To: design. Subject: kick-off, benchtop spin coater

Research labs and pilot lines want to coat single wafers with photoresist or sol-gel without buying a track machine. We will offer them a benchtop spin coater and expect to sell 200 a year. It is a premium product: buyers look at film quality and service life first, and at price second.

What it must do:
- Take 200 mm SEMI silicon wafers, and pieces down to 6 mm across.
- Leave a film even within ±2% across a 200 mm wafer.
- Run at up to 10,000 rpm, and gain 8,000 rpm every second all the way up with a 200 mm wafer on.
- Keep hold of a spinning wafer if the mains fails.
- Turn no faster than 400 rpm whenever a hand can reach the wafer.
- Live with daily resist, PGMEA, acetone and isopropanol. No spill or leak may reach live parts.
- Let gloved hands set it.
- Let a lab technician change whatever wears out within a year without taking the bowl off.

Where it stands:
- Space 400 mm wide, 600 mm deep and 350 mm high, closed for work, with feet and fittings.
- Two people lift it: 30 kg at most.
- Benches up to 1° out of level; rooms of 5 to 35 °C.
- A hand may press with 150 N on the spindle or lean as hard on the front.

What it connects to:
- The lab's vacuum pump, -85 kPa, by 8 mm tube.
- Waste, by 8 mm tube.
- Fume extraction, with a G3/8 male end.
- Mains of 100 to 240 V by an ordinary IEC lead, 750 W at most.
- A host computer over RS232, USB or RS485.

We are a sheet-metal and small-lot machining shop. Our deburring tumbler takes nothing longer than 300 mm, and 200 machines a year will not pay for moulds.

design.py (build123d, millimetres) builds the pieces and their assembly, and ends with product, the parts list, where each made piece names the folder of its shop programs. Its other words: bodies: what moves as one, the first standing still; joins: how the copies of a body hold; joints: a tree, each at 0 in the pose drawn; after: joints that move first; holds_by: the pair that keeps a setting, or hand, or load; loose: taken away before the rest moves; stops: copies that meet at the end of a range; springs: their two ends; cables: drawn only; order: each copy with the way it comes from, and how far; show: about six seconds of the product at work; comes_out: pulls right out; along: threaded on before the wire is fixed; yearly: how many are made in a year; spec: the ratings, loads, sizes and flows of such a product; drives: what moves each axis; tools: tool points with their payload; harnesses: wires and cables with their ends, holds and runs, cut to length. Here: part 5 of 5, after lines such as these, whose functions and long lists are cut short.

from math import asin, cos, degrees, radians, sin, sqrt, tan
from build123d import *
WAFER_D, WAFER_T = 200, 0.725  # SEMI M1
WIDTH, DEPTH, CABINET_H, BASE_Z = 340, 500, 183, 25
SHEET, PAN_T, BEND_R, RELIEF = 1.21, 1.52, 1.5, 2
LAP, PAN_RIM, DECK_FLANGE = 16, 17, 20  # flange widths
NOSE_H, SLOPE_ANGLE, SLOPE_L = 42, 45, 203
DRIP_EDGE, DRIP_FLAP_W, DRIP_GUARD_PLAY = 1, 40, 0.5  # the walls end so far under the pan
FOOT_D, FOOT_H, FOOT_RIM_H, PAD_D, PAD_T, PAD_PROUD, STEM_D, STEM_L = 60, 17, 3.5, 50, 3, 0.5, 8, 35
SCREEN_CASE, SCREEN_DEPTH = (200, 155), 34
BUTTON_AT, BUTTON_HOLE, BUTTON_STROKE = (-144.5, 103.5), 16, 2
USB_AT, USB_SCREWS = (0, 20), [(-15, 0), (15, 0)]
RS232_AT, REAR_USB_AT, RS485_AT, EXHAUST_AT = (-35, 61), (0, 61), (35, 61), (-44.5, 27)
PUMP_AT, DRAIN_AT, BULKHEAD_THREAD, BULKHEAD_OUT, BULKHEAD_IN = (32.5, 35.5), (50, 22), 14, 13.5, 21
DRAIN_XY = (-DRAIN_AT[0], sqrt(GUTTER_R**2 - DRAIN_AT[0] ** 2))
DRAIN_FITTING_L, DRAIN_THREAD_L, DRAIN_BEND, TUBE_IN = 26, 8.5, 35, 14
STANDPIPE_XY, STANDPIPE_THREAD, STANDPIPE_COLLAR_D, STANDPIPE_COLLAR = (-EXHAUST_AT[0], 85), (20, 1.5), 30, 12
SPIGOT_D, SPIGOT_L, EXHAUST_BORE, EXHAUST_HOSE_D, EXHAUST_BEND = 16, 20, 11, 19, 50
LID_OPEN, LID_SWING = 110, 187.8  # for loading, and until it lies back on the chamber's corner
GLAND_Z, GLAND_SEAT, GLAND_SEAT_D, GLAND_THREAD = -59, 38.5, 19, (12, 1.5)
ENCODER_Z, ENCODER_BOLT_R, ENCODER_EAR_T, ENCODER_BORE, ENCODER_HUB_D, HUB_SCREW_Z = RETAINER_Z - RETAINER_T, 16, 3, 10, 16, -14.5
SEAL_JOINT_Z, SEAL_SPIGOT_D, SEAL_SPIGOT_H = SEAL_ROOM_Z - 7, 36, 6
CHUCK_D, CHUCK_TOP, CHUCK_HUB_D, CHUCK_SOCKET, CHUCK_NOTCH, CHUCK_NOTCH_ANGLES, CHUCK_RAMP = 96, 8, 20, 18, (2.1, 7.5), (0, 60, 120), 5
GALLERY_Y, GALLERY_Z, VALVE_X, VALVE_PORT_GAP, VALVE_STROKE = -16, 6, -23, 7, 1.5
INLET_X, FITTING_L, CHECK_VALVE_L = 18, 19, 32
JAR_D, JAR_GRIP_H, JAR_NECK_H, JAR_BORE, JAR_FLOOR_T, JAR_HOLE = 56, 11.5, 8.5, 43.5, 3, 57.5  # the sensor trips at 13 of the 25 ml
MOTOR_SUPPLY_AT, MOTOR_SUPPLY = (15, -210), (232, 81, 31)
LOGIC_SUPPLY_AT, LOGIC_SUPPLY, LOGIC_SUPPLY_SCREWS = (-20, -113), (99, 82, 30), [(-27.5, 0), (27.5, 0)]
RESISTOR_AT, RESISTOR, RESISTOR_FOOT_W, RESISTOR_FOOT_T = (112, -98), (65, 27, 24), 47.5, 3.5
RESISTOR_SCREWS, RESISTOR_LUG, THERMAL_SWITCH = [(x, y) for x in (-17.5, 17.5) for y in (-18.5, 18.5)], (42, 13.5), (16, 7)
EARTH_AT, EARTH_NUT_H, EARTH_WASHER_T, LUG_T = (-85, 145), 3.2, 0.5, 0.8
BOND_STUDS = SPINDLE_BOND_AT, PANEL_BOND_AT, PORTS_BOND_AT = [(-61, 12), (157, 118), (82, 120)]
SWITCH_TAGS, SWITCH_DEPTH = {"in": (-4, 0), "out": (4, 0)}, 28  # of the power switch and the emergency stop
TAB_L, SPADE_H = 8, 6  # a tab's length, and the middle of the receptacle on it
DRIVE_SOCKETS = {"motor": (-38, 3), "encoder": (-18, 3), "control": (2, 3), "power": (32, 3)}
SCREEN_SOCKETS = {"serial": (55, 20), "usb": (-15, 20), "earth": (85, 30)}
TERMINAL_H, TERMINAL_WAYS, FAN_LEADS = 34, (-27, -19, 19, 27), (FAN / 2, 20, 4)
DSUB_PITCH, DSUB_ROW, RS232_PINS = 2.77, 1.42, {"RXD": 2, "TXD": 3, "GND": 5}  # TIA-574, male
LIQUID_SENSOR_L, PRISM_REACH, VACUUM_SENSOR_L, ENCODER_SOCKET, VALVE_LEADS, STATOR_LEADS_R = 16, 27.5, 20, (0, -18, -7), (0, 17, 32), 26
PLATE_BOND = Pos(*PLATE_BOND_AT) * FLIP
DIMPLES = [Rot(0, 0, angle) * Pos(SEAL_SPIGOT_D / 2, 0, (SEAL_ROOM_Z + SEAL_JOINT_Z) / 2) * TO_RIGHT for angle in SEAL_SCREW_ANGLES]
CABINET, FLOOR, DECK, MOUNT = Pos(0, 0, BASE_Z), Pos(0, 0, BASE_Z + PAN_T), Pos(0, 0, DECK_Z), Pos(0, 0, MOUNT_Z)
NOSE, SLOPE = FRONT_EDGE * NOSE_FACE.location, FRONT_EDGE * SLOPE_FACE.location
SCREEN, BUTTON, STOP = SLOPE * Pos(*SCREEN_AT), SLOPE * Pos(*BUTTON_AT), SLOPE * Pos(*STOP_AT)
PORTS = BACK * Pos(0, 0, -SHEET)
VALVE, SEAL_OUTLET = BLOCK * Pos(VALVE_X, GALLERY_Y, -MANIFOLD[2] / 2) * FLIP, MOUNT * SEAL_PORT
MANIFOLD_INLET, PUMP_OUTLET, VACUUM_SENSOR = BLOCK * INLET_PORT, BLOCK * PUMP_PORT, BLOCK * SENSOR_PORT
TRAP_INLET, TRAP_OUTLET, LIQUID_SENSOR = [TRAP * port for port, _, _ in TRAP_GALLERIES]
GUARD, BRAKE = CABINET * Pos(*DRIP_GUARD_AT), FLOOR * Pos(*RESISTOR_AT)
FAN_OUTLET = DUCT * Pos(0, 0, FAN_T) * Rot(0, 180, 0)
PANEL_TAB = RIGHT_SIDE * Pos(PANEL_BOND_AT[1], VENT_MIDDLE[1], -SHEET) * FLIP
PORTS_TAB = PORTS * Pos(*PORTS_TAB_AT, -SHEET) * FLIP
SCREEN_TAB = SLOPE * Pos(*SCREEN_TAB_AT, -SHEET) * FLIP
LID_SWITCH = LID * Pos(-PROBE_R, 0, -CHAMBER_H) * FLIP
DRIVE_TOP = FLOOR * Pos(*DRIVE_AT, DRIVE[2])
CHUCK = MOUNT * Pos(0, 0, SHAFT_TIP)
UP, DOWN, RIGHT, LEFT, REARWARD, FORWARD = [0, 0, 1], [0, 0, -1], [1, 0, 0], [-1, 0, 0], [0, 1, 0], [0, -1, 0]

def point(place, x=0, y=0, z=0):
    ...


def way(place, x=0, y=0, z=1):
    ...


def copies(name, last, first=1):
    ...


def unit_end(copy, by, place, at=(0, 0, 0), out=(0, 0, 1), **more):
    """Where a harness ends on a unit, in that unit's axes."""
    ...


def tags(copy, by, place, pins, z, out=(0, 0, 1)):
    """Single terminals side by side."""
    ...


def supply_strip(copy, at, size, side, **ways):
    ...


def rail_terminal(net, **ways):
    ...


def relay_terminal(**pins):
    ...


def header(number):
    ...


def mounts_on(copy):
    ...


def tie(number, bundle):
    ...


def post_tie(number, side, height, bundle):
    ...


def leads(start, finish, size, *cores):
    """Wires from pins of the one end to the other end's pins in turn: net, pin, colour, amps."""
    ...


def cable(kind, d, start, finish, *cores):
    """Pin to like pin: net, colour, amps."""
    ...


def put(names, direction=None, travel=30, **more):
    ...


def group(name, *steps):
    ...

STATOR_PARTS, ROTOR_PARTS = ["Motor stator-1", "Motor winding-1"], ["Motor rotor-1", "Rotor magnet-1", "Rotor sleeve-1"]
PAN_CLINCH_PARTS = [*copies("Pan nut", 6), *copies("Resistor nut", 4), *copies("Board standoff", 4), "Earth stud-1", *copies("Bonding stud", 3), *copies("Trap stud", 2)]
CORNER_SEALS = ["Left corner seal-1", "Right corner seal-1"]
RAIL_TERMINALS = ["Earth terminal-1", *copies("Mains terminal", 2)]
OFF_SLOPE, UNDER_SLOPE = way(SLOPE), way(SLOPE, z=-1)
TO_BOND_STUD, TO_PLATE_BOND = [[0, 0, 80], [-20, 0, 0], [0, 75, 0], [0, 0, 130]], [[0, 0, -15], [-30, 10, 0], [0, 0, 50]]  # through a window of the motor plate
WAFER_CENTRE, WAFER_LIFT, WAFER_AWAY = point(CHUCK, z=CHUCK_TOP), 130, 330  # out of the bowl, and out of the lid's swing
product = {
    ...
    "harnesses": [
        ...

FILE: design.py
        {"name": "Mains", "after": "Earth nut-2",
         "ends": {"L": rail_terminal("L", switch=0), "N": rail_terminal("N", logic=0, motor=1), "PE": rail_terminal("PE", logic=0, motor=1),
                  "relay": relay_terminal(make=(0, -32)),
                  "logic": supply_strip("Logic supply-1", LOGIC_SUPPLY_AT, LOGIC_SUPPLY, -1, L=-2, N=-1, PE=0),
                  "motor": supply_strip("Motor supply-1", MOTOR_SUPPLY_AT, MOTOR_SUPPLY, -1, L=-1, N=0, PE=1),
                  "switch": tags("Power switch-1", "solder", BUTTON, SWITCH_TAGS, -SWITCH_DEPTH - TAB_L, DOWN)},
         "holds": {"t2": tie(2, 7.8), "t3": tie(3, 7.8), "t4": tie(4, 7.8)},
         "runs": [["L", 80, "t2"], ["N", 85, "t2"], ["PE", 85, "t2"], ["relay", 75, "t2"], ["t2", 90, "t3", 75, "t4", 72, "motor"], ["t3", 70, "logic"],
                  {"via": ["t4", 120, "switch"], "cover": "sleeve"}],
         "wires": [["L", "L.switch", "switch.in", "1 mm2 brown", 0.7], ["L logic", "switch.out", "logic.L", "1 mm2 black", 0.7],
                   ["N", "N.logic", "logic.N", "1 mm2 blue", 0.7],
                   ["L motor", "relay.make", "motor.L", "1 mm2 grey", 5.8], ["N", "N.motor", "motor.N", "1 mm2 blue", 5.8],
                   ["PE", "PE.logic", "logic.PE", "1 mm2 green-yellow"], ["PE", "PE.motor", "motor.PE", "1 mm2 green-yellow"]]},
        {"name": "Drive power", "after": "Earth nut-2",
         "ends": {"drive": unit_end("Servo drive-1", "pluggable 5.08 4", DRIVE_TOP, DRIVE_SOCKETS["power"]),
                  "supply": supply_strip("Motor supply-1", MOTOR_SUPPLY_AT, MOTOR_SUPPLY, 1, plus=0, minus=1),
                  "near": unit_end("Brake resistor-1", "solder", BRAKE, (RESISTOR_LUG[0], 0, RESISTOR_LUG[1])),
                  "far": unit_end("Brake resistor-1", "solder", BRAKE, (-RESISTOR_LUG[0], 0, RESISTOR_LUG[1]))},
         "runs": [{"via": ["drive", 145, [148, -178, 110], "supply"], "cover": "twisted"}, ["drive", 110, "near"], ["drive", 125, [100, -105, 90], "far"]],
         "wires": [["+48V", "drive.1", "supply.plus", "1.5 mm2 red", 10.4], ["0V motor", "drive.2", "supply.minus", "1.5 mm2 black", 10.4],
                   ["Brake +", "drive.3", "far.1", "AWG18 white silicone", 2], ["Brake -", "drive.4", "near.1", "AWG18 white silicone", 2]]},
        {"name": "Bus tap", "after": "Earth nut-2",
         "ends": {"supply": supply_strip("Motor supply-1", MOTOR_SUPPLY_AT, MOTOR_SUPPLY, 1, plus=-1, minus=2), "board": header(14)},
         "holds": {"t14": tie(14, 5.8)},
         "runs": [{"via": ["supply", 85, "t14", 130, "board"], "cover": "twisted"}],
         "wires": [["+48V", "supply.plus", "board.1", "AWG16 red", 0.2], ["0V motor", "supply.minus", "board.3", "AWG16 black", 0.2]]},
        {"name": "Front USB", "after": "Earth nut-2",
         "ends": {"socket": unit_end("Front USB socket-1", "mould", NOSE, (*USB_AT, -SHEET - 26), DOWN),
                  "screen": unit_end("Touchscreen case-1", "USB-A", SCREEN, (*SCREEN_SOCKETS["usb"], -SCREEN_DEPTH), DOWN)},
         "holds": {"t12": tie(12, 4)},
         "runs": [["socket", 115, "t12", 148, [30, -180, 110], [5, -160, 85], "screen"]],
         "cables": [{"kind": "USB cable", "d": 4, "from": "socket", "to": "screen", "amps": 0.5}]},
        {"name": "Screen earth", "after": "Earth nut-2",
         "ends": {"case": unit_end("Touchscreen case-1", "spade 6.3", SCREEN, (*SCREEN_SOCKETS["earth"], -SCREEN_DEPTH - SPADE_H), DOWN),
                  "panel": unit_end("Screen earth tab-1", "spade 6.3", SCREEN_TAB, (0, 0, SPADE_H + 2))},
         "runs": [["case", 110, "panel"]],
         "wires": [["PE", "case.1", "panel.1", "1.5 mm2 green-yellow"]]},
        {"name": "Spindle earth", "after": "Spindle earth washer-1",
         "ends": {"stud": unit_end("Bonding stud-1", "ring M4", FLOOR, (*SPINDLE_BOND_AT, EARTH_WASHER_T), REARWARD, row=UP),
                  "plate": unit_end("Spindle earth washer-1", "ring M4", MOUNT * PLATE_BOND, (0, 0, EARTH_WASHER_T), (0, 1, 0), row=DOWN)},
         "holds": {"post": post_tie(2, LEFT, 90, 3)},
         "runs": [["stud", 105, "post", 95, "plate"]],
         "wires": [["PE", "stud.1", "plate.1", "1.5 mm2 green-yellow"]]},
        {"name": "Panel earth", "after": "Spindle earth washer-1",
         "ends": {"stud": unit_end("Bonding stud-2", "ring M4", FLOOR, (*PANEL_BOND_AT, EARTH_WASHER_T), REARWARD, row=UP),
                  "panel": unit_end("Panel earth tab-1", "spade 6.3", PANEL_TAB, (0, 0, SPADE_H + 2))},
         "runs": [["stud", 140, "panel"]],
         "wires": [["PE", "stud.1", "panel.1", "1.5 mm2 green-yellow"]]},
        {"name": "Plate earth", "after": "Spindle earth washer-1",
         "ends": {"stud": unit_end("Bonding stud-3", "ring M4", FLOOR, (*PORTS_BOND_AT, EARTH_WASHER_T), FORWARD, row=UP),
                  "plate": unit_end("Plate earth tab-1", "spade 6.3", PORTS_TAB, (0, 0, SPADE_H + 2))},
         "runs": [["stud", 120, "plate"]],
         "wires": [["PE", "stud.1", "plate.1", "1.5 mm2 green-yellow"]]},
        {"name": "Logic power", "after": "Post head screw-4",
         "ends": {"supply": supply_strip("Logic supply-1", LOGIC_SUPPLY_AT, LOGIC_SUPPLY, -1, minus=1, plus=2), "board": header(1),
                  "stop": tags("Emergency stop-1", "solder", STOP, SWITCH_TAGS, -SWITCH_DEPTH - TAB_L, DOWN)},
         "holds": {"t5": tie(5, 3.7), "post": post_tie(3, FORWARD, 60, 3.4)},
         "runs": [["supply", 120, [-72, -65, 38], "t5", 115, [62, -64, 42], "board"],
                  {"via": ["t5", 84, "post", 262, [30, -110, 80], [32, -172, 85], [110, -185, 95], "stop"], "cover": "twisted"}],
         "wires": [["24V supply", "supply.plus", "stop.in", "AWG20 red", 1], ["VIN", "stop.out", "board.1", "AWG20 red", 1],
                   ["GND", "supply.minus", "board.2", "AWG20 black", 1]]},
        {"name": "Motor", "after": "Post head screw-4",
         "ends": {"stator": unit_end("Motor winding-1", "lead", MOUNT, (0, -STATOR_LEADS_R, GLAND_Z), FORWARD),
                  "drive": unit_end("Servo drive-1", "pluggable 5.08 3", DRIVE_TOP, DRIVE_SOCKETS["motor"], fitted_in_place=True)},
         "holds": {"gland": {"by": "Motor gland-1", "at": point(MOUNT, 0, -GLAND_SEAT - 15, GLAND_Z), "along": FORWARD}},
         "runs": [["stator", 29, "gland"], {"via": ["gland", 128, "drive"], "cover": "braid"}],
         "wires": leads("stator", "drive", "AWG18 silicone", ("U", 1, "red", 7), ("V", 2, "yellow", 7), ("W", 3, "black", 7))},
        {"name": "Encoder", "after": "Post head screw-4",
         "ends": {"head": unit_end("Encoder head-1", "JST GH 8", MOUNT * Pos(0, 0, ENCODER_Z), ENCODER_SOCKET, FORWARD),
                  "drive": unit_end("Servo drive-1", "JST GH 8", DRIVE_TOP, DRIVE_SOCKETS["encoder"])},
         "holds": {"post": post_tie(3, FORWARD, 92, 4)},
         "runs": [["head", 90, "post", 138, [66, -96, 154], "drive"]],
         "cables": [cable("8x0.08 screened twisted-pair cable", 4, "head", "drive", ("+5V encoder", "red", 0.1), ("0V encoder", "black", 0.1), ("A", "green", 0.01),
                          ("/A", "yellow", 0.01), ("B", "grey", 0.01), ("/B", "pink", 0.01), ("Z", "white", 0.01), ("/Z", "brown", 0.01))]},
        {"name": "Drive control", "after": "Post head screw-4",
         "ends": {"board": header(9), "drive": unit_end("Servo drive-1", "JST PH 8", DRIVE_TOP, DRIVE_SOCKETS["control"])},
         "runs": [["board", 195, [118, -102, 148], "drive"]],  # the screen goes to GND at the board
         "cables": [cable("8x0.14 screened twisted-pair cable", 5.4, "board", "drive", ("DRIVE_A", "green", 0.03), ("DRIVE_B", "yellow", 0.03), ("GND", "black", 0.13),
                          ("GUARD", "brown", 0.01), ("ENABLE", "white", 0.01), ("ALARM", "grey", 0.01), ("DRIVE_LOGIC", "red", 0.13), ("SLOW", "violet", 0.03))]},
        {"name": "Brake cut-out", "after": "Post head screw-4",
         "ends": {"board": header(13), "cutout": unit_end("Brake resistor-1", "lead", BRAKE, (0, THERMAL_SWITCH[0] / 2, RESISTOR[2] + THERMAL_SWITCH[1] / 2), REARWARD)},
         "runs": [{"via": ["board", 80, "cutout"], "cover": "twisted"}],
         "wires": leads("board", "cutout", "AWG24 PTFE", ("GUARD", 1, "brown", 0.02), ("COIL", 2, "white", 0.02))},
        {"name": "Touchscreen", "after": "Post head screw-4",
         "ends": {"board": header(8), "screen": unit_end("Touchscreen case-1", "JST XH 5", SCREEN, (*SCREEN_SOCKETS["serial"], -SCREEN_DEPTH), DOWN)},
         "holds": {"post": post_tie(3, RIGHT, 120, 4.4), "t13": tie(13, 4.4)},
         "runs": [{"via": ["board", 125, "post", 150, [55, -110, 175], "t13", 55, "screen"], "cover": "twisted"}],
         "wires": leads("board", "screen", "AWG24", ("+24V", 1, "red", 0.3), ("GND", 2, "black", 0.3), ("SCREEN_TX", 3, "white", 0.01),
                        ("SCREEN_RX", 4, "green", 0.01), ("GND", 5, "black", 0.01))},
        {"name": "Sensors", "after": "Post head screw-4",
         "ends": {"J3": header(3), "J4": header(4), "J5": header(5), "coil": relay_terminal(A1=(-4, 30), A2=(4, 30)),
                  "fan": unit_end("Fan frame-1", "lead", FAN_OUTLET, FAN_LEADS, RIGHT),
                  "lid": unit_end("Lid switch-1", "JST ZH 4", LID_SWITCH, (0, 0, 8))},
         "holds": {"t6": tie(6, 4.6), "t7": tie(7, 4.6), "t8": tie(8, 3.6), "post": post_tie(1, LEFT, 75, 3.6), "post top": post_tie(1, LEFT, 115, 2.8)},
         "runs": [["J3", 110, [70, 54, 42], "t6"], ["J4", 98, [70, 56, 42], "t6"], ["J5", 125, [70, 52, 42], "t6"], {"via": ["t6", 54, "t7"], "cover": "spiral"},
                  ["t7", 140, [-66, 62, 42], [-84, 80, 80], "coil"], ["t7", 120, [-60, 61, 36], [-74, 38, 36], "t8", 90, [-64, -42, 60], "post", 100, "fan"],
                  ["post", 42, "post top", 130, "lid"]],
         "wires": [*leads("J3", "fan", "AWG26", ("+24V", 1, "red", 0.1), ("FAN", 2, "black", 0.1)),
                   *leads("J5", "lid", "AWG26", ("+24V", 1, "red", 0.03), ("SHUT", 2, "brown", 0.03), ("LID", 5, "white", 0.01), ("GND", 6, "black", 0.01)),
                   ["COIL", "J4.1", "coil.A1", "AWG24 orange", 0.02], ["RELAY", "J4.4", "coil.A2", "AWG24 violet", 0.02]]},
        {"name": "Liquid sensor", "after": "Post head screw-4",
         "ends": {"board": header(7), "sensor": unit_end("Liquid sensor-1", "lead", LIQUID_SENSOR, (-6.5, 0, LIQUID_SENSOR_L - 5), LEFT)},
         "runs": [{"via": ["board", 120, [90, 20, 74], "sensor"], "cover": "twisted"}],
         "wires": leads("board", "sensor", "AWG26", ("+5V", 1, "orange", 0.02), ("LIQUID", 2, "green", 0.01), ("GND", 3, "black", 0.02))},
        {"name": "Valve", "after": "Post head screw-4",
         "ends": {"board": header(2), "coil": unit_end("Valve body-1", "lead", VALVE, VALVE_LEADS, REARWARD)},
         "holds": {"post": post_tie(4, RIGHT, 72, 2.8)},
         "runs": [{"via": ["board", 105, "post", 115, "coil"], "cover": "twisted"}],
         "wires": leads("board", "coil", "AWG24", ("+24V", 1, "red", 0.17), ("VALVE", 2, "black", 0.17))},
        {"name": "Vacuum sensor", "after": "Post head screw-4",
         "ends": {"board": header(6), "sensor": unit_end("Vacuum sensor-1", "lead", VACUUM_SENSOR, (0, -6.5, VACUUM_SENSOR_L - 5), FORWARD)},
         "holds": {"t15": tie(15, 2), "t10": tie(10, 2)},
         "runs": [{"via": ["board", 65, "t15", 120, "t10", 90, [146, 138, 155], "sensor"], "cover": "twisted"}],
         "wires": leads("board", "sensor", "AWG26", ("+5V", 1, "orange", 0.01), ("VACUUM", 2, "white", 0.01), ("GND", 3, "black", 0.01))},
        {"name": "Serial ports", "after": "Post head screw-4",
         "ends": {"board": header(11),
                  "rs232": tags("RS232 socket-1", "solder", PORTS * Pos(*RS232_AT), {str(n): (-DSUB_ROW, (n - 3) * DSUB_PITCH) for n in RS232_PINS.values()}, -18, DOWN),
                  "rs485": unit_end("RS485 socket-1", "solder", PORTS, (*RS485_AT, -18), DOWN)},
         "holds": {"post": post_tie(4, REARWARD, 84, 3), "t11": tie(11, 2)},
         "runs": [{"via": ["board", 105, "post", 130, [30, 100, 115], "rs232"], "cover": "twisted"},
                  {"via": ["post", 145, [24, 110, 126], "t11", 95, [-24, 156, 124], [-38, 142, 106], "rs485"], "cover": "twisted"}],
         "wires": [*[[net, f"board.{pin}", f"rs232.{RS232_PINS[signal]}", f"AWG26 {colour}", 0.01]
                     for net, pin, signal, colour in (("HOST_TX", 1, "TXD", "white"), ("HOST_RX", 2, "RXD", "green"), ("GND", 3, "GND", "black"))],
                   *leads("board", "rs485", "AWG26", ("HOST_A", 4, "yellow", 0.03), ("HOST_B", 5, "grey", 0.03), ("GND", 6, "black", 0.03))]},
        {"name": "Rear USB", "after": "Post head screw-4",
         "ends": {"board": header(10), "socket": unit_end("Rear USB socket-1", "solder", PORTS, (*REAR_USB_AT, -18), DOWN)},
         "holds": {"post": post_tie(4, REARWARD, 60, 3.8)},
         "runs": [["board", 90, "post", 140, [15, 90, 104], "socket"]],
         "cables": [cable("4x0.14 screened USB cable", 3.8, "board", "socket", ("VBUS", "red", 0.01), ("USB_DM", "white", 0.01), ("USB_DP", "green", 0.01), ("GND", "black", 0.01))]},
        {"name": "Chuck hose", "after": "Post head screw-4",  # falls all the way to the trap
         "ends": {"seal": unit_end("Vacuum fitting-1", "fitting", SEAL_OUTLET, (0, 0, FITTING_L)),
                  "trap": unit_end("Vacuum fitting-3", "fitting", TRAP_INLET, (0, 0, FITTING_L))},
         "runs": [["seal", 100, "trap"]],
         "cables": [{"kind": "PFA hose 6x4", "d": 6, "from": "seal", "to": "trap"}]},
        {"name": "Trap hose", "after": "Post head screw-4",
         "ends": {"trap": unit_end("Vacuum fitting-4", "fitting", TRAP_OUTLET, (0, 0, FITTING_L)),
                  "manifold": unit_end("Vacuum fitting-2", "fitting", MANIFOLD_INLET, (0, 0, FITTING_L))},
         "runs": [["trap", 130, "manifold"]],
         "cables": [{"kind": "PFA hose 6x4", "d": 6, "from": "trap", "to": "manifold"}]},
        {"name": "Pump hose", "after": "Post head screw-4",
         "ends": {"valve": unit_end("Check valve-1", "fitting", PUMP_OUTLET, (0, 0, CHECK_VALVE_L)),
                  "port": unit_end("Bulkhead union-1", "fitting", PORTS, (*PUMP_AT, -BULKHEAD_IN), DOWN)},
         "runs": [["valve", 180, [-22, 146, 160], [-32, 120, 105], "port"]],
         "cables": [{"kind": "PU hose 8x5.5", "d": 8, "from": "valve", "to": "port"}]},
    ],
    "order": [
        put("Base pan-1"),
        *[put(copies(name, 4), UP) for name in ("Foot plate", "Weld nut")],
        put(copies("Rim nut", 5), LEFT, 10),
        put(PAN_CLINCH_PARTS, DOWN),
        group("rear", put("Rear panel-1"), put(copies("Rear flange nut", 3), LEFT, 10)),
        put("@rear", REARWARD),
        group("front", put("Front panel-1"), put("Screen earth tab-1", UNDER_SLOPE)),
        put("@front", FORWARD, 200),
        group("duct", put("Fan duct-1"), put(copies("Fan nut", 4), LEFT)),
        group("left", put("Left wall-1"), put(copies("Deck nut", 2), DOWN, 10), put("@duct", RIGHT)),
        put("@left", LEFT),  # the welded cabinet is coated here
        put(CORNER_SEALS, in_place="poured"),  # on dams of tape
        put(copies("Foot stem", 2), path=[[0, 0, STEM_L + 2], [0, 160, 0], [0, 0, 200]]),
        put(copies("Foot stem", 4, 3), UP, 220),
        *[put(copies(name, 4), DOWN) for name in ("Foot lock nut", "Foot", "Foot pad")],

        put(["Touchscreen case-1", "Touchscreen display-1"], OFF_SLOPE, 50),
        put(copies("Screen clamp", 2), path=[[10, 0, 0], [0, 40, 0], [100, 0, 0]]),
        put(copies("Screen clamp", 4, 3), path=[[-10, 0, 0], [0, 160, 0], [0, 0, 150]]),
        put(copies("Screen clamp screw", 4), path=[way(SLOPE, z=-25), [0, 160, 0], [0, 0, 170]]),
        put(["Power switch-1", "Power button-1"], OFF_SLOPE, 50),
        put("Power switch washer-1", UNDER_SLOPE, 40),
        put(["Power switch nut-1", *mounts_on("Touchscreen case-1")], UNDER_SLOPE, 40),
        put("Emergency stop plate-1", OFF_SLOPE, 50),
        put(["Emergency stop-1", "Emergency stop head-1"], OFF_SLOPE, 50),
        put("Emergency stop nut-1", UNDER_SLOPE, 40),
        put("Front USB socket-1", path=[[0, 170, 0], [0, 0, 200]]),
        put(copies("USB screw", 2), FORWARD),
        group("ports",
              put("Connector plate-1"),
              put([*copies("Plate nut", 6), "Plate earth tab-1"], FORWARD),
              put(["Bulkhead union-1", "Release collar-1"], REARWARD),
              put("Bulkhead nut-1", FORWARD),
              put(["Bulkhead union-2", "Release collar-2"], REARWARD),
              put("Bulkhead nut-2", FORWARD),
              put(["RS232 socket-1", "RS232 shell-1", "Rear USB socket-1", "RS485 socket-1", "Exhaust port-1"], FORWARD),
              put(copies("Port screw", 8), REARWARD),
              put(["Mains inlet-1", *copies("Inlet pin", 3)], REARWARD),
              put(copies("Inlet screw", 2), REARWARD)),
        put("@ports", path=[[0, -40, 0], [0, 0, 200]]),
        put(copies("Plate screw", 4), REARWARD),
        put(["Mains filter-1", "Filter header-1"], FORWARD),
        put(copies("Filter screw", 2), REARWARD),
        put([*copies("Filter nut", 2), *mounts_on("Rear panel-1")], FORWARD),
        group("guard", put("Drip guard side-1"), put("Drip guard-1", UP, 100)),
        put("@guard", path=[[0, 0, DRIP_EDGE + PAN_T + 1], [0, -25, 0], [0, 0, 200]]),
        put(copies("Drip guard screw", 2), UP, 200),
        group("trap", put("Trap head-1"), put("Vacuum fitting-3", LEFT), put("Liquid sensor-1", UP, 40), put(["Vacuum fitting-4", *mounts_on("Trap head-1")], UP)),
        *[put(c, UP, 200) for c in ("@trap", copies("Trap washer", 2), copies("Trap nut", 2))],
        group("manifold",
              put("Manifold-1"),
              put(["Valve body-1", "Valve plunger-1"], DOWN),
              put(copies("Valve screw", 2), DOWN, 60),
              put("Vacuum fitting-2", FORWARD),
              put("Check valve-1", LEFT),
              put("Vacuum sensor-1", RIGHT)),
        put("@manifold", path=[[0, -30, 0], [150, 0, 0]]),
        put(copies("Manifold screw", 2), REARWARD),

        put("Motor supply-1", path=[[0, 0, 20], [300, 0, 0]]),
        put("Logic supply-1", UP, 200),
        put(copies("Supply screw", 6), DOWN),
        put(["Servo drive-1", "Brake resistor-1", "Controller board-1"], UP, 200),
        put([*copies("Drive screw", 2), *copies("Resistor screw", 4), *copies("Board screw", 4)], UP),
        put("Terminal rail-1", path=[[0, 0, 105], [0, -10, 0], [20, 0, 0], [0, 0, 100]]),
        put(copies("Rail screw", 2), path=[[0, 0, 20], [20, 0, 0], [0, 0, 200]]),
        *[put(c, UP, 200) for c in ["Rail end stop-1", *RAIL_TERMINALS, "Motor relay-1", "Rail end stop-2"]],
        put(["Fan frame-1", "Fan rotor-1"], path=[[10, 0, 0], [0, 0, 150]]),
        put("Finger guard-1", path=[[10, 0, 0], [0, 0, 150]]),
        put(copies("Fan screw", 4), path=[[40, 0, 0], [0, 0, 150]]),
        put(mounts_on("Base pan-1"), UP, 200),
        put(mounts_on("Drip guard side-1"), path=[[0, -10, 0], [0, 0, 200]]),
        put(mounts_on("Servo drive-1"), RIGHT),
        *[put(f"Earth {name}-{i}", path=[[0, 0, 50], [15, -60, 0], [0, 0, 200]]) for i in (1, 2) for name in ("washer", "nut")],

        group("shaft",
              put("Spindle shaft-1"),
              put("Balance ring-1", DOWN, 110),
              put(ROTOR_PARTS, DOWN, 110),
              put("Balance ring-2", DOWN, 110),
              put("Seal cone-1", DOWN),  # balanced here, in two planes, with the rotor bonded on
              put(["Upper bearing inner ring-1", "Upper bearing outer ring-1"], UP, 50)),
        group("seal",
              put("Seal housing-1"),
              *[put(c, UP, 40) for c in ("Cup O-ring-1", "Seal washer-1", "Seal spring-1", "Seal cup-1")],
              put(copies("Seal pin", 2), UP),  # they keep the cup from turning, and in its guide against the spring
              put("Vacuum fitting-1", REARWARD)),
        group("spindle",
              put("Spindle housing-1"),
              put("Wave spring-1", DOWN, 110),
              put(STATOR_PARTS, DOWN, 80),
              put("Motor gland-1", FORWARD),
              put("@shaft", DOWN, 140),
              put("End shield-1", DOWN, 60),
              put(copies("Shield screw", 4), DOWN),
              put(["Lower bearing inner ring-1", "Lower bearing outer ring-1"], DOWN, 50),
              put("Shaft circlip-1", DOWN, 40),
              put("Bearing retainer-1", DOWN, 40),
              put(copies("Retainer screw", 3), DOWN),
              put(["Encoder head-1", "Encoder hub-1"], DOWN),
              put(copies("Encoder screw", 2), DOWN),
              put("Hub set screw-1", RIGHT),
              put("Seal carrier-1", DOWN, 50),
              put(copies("Seal carrier screw", 4), DOWN),
              put(["Lip seal-1", "Lip seal case-1"], UP),
              put("Drive pin-1", RIGHT),  # oiled, with a pin press whose anvil backs the shaft, so that the bearings take none of the force
              put("Shaft O-ring-1", UP),
              put("Motor plate-1", UP, 70),
              put([*copies("Housing screw", 4), "Collar O-ring-1"], UP, 50)),
        # The clips ride loose on the hose, and are slid over the barbs from the service side once the chamber is on
        group("exhaust", put("Exhaust hose-1"), put("Hose clip-1", UP), put("Hose clip-2", REARWARD)),
        put("@exhaust", path=[[0, -SPIGOT_L - 1, 0], [30, 0, 0], [0, 0, 10], [150, 0, 0]]),
        put("Drain tube-1", path=[[0, -TUBE_IN - 1, 0], [0, 0, 200]]),
        put(copies("Post", 4), UP, 200),
        put(copies("Post foot screw", 4), DOWN),
        put("@spindle", path=[[17, 0, 0], [0, -11.5, 0], [0, 0, 200]]),
        put(copies("Deck screw", 8), UP),
        put("@seal", path=[[0, 0, -SEAL_SPIGOT_H - 0.5], [56, 0, 0], [0, 0, 26], [150, 0, 0]]),
        *[put(f"Seal housing screw-{i}", path=[way(dimple, z=20), [200, 0, 0]]) for i, dimple in enumerate(DIMPLES, 1)],
        group("jar", put("Trap jar-1"), put("Trap O-ring-1", UP)),
        put("@jar", path=[[0, 0, -JAR_NECK_H - PAN_T - 0.5], [100, 0, 0]]),
        put("Bonding washer-1", path=TO_BOND_STUD),
        put(copies("Bonding washer", 3, 2), path=[[0, 0, 40], [120, 0, 0]]),
        put("Spindle earth washer-1", path=TO_PLATE_BOND),
        put("Bonding nut-1", path=TO_BOND_STUD),
        put(copies("Bonding nut", 3, 2), path=[[0, 0, 40], [120, 0, 0]]),
        put("Spindle earth screw-1", path=TO_PLATE_BOND),
        put(copies("Post head screw", 4), UP),

        put("Deck seal-1", UP),
        group("chamber",
              put("Chamber-1"),
              put(copies("Hinge insert", 4), UP),
              put("Standpipe O-ring-1", DOWN),
              put(["Drain fitting-1", "Exhaust standpipe-1", "Lid switch-1"], DOWN, 70),
              put("Standpipe hood-1", UP, 60)),
        put("@chamber", UP, 100),
        *[put(copies(name, 4), UP, 90) for name in ("Chamber washer", "Chamber spring", "Chamber screw")],  # springs closed, then a turn and a half back
        put("Splash collar-1", UP, 60),
        *[put(copies(name, 3), UP, 60) for name in ("Collar sleeve", "Collar washer", "Collar screw")],
        group("right", put("Right panel-1"), put(["Panel earth tab-1", *copies("Panel pin", 2)], LEFT)),
        put("@right", RIGHT),
        put(copies("Side screw", 8), RIGHT),
        group("chuck", put("Chuck-1"), put("Chuck O-ring-1", UP)),
        put("@chuck", UP, 60),
        put("Wafer-1", UP),
        group("lid",
              put("Lid-1"),
              put(["Backing pad-1", "Lid magnet-1"], DOWN),
              put(["Backing strip-1", "Magnet cap-1"], DOWN),
              put([*copies("Lid sleeve", 4), "Knob sleeve-1"], UP),
              put("Backing pad-2", UP),
              *[put([f"Hinge fixed leaf-{i}", f"Hinge moving leaf-{i}"], UP) for i in (1, 2)],
              put([*copies("Lid screw", 4), "Knob washer-1"], UP),
              put("Knob-1", UP),
              put("Knob screw-1", DOWN)),
        put("@lid", UP),
        put(copies("Hinge screw", 4), UP),
    ],
    "show": [
        {"move": {"power button": BUTTON_STROKE}, "seconds": 0.2},
        {"move": {"vacuum valve": VALVE_STROKE, "fan": 120}, "seconds": 0.2},  # the chuck is vented
        {"move": {"lid": LID_OPEN, "fan": 720}, "seconds": 1},
        {"move": {"wafer": WAFER_LIFT, "fan": 1320}, "seconds": 1},  # the wafer is changed
        {"move": {"wafer": 0, "fan": 1800}, "seconds": 0.8},
        {"move": {"vacuum valve": 0, "fan": 1920}, "seconds": 0.2},
        {"move": {"spindle": 720, "fan": 2640}, "seconds": 1.2},  # slowly, while the liquid is poured on
        {"move": {"lid": 0, "spindle": 1260, "fan": 3240}, "seconds": 1},
        {"move": {"spindle": 4320, "fan": 3720}, "seconds": 0.8},
    ],
    "spec": {
        "grams": 26500,
        "volts": 230, "watts": 650, "rpm": 12000, "wafer": WAFER_D, "range_c": [0, 40], "ip": 20,
        "size": [WIDTH, None, None],
        "mates": [["Wafer-1", "wafer 200"], ["Chuck-1", "wafer chuck 100"], ["Exhaust port-1", "G3/8"]],
        "vacuum": ["Chuck-1", "Spindle shaft-1", "Seal cone-1", "Seal cup-1", "Seal housing-1", "Manifold-1", "Trap head-1", "Trap jar-1"], "mbar": 160,
        "loads": [{"on": "Chuck-1", "newtons": 150, "way": DOWN, "at": WAFER_CENTRE},  # a hand pushes the chuck home, or leans beside the screen
                  {"on": "Front panel-1", "newtons": 150, "way": UNDER_SLOPE, "at": point(SLOPE, WIDTH / 2 - LAP, SLOPE_L - 2 * LAP)}],
        "wetted": ["Chamber-1", "Lid-1", "Magnet cap-1", "Knob screw-1", "Backing strip-1", "Backing pad-1", *copies("Lid screw", 4), "Chuck-1", "Chuck O-ring-1",
                   "Splash collar-1", "Collar O-ring-1", *copies("Collar screw", 3), *copies("Collar washer", 3), "Exhaust standpipe-1", "Standpipe hood-1",
                   "Standpipe O-ring-1", "Exhaust hose-1", "Exhaust port-1", "Drain fitting-1", "Drain tube-1", "Bulkhead union-2", "Lip seal-1", "Spindle shaft-1",
                   "Lip seal case-1", "Spindle housing-1", "Shaft O-ring-1", "Seal cone-1", "Seal cup-1", "Seal housing-1", "Trap head-1", "Trap jar-1", "Trap O-ring-1"],
        "meets": ["photoresist", "PGMEA", "acetone", "isopropanol"],
        "flows": [
            {"of": "vacuum", "bar": -0.85, "in": point(CHUCK, z=CHUCK_TOP / 2), "out": point(PORTS, *PUMP_AT, 8), "bore": 1.5,
             "open": {"vacuum valve": 0}, "shut": {"vacuum valve": VALVE_STROKE}},
            {"of": "solvent", "bar": 0, "in": point(DECK, *DRAIN_XY, 4), "out": point(PORTS, *DRAIN_AT, 8), "bore": 5},
            {"of": "air", "bar": 0, "in": point(DECK, *STANDPIPE_XY, 20), "out": point(PORTS, *EXHAUST_AT, -5), "bore": 10},
        ],
    },
}
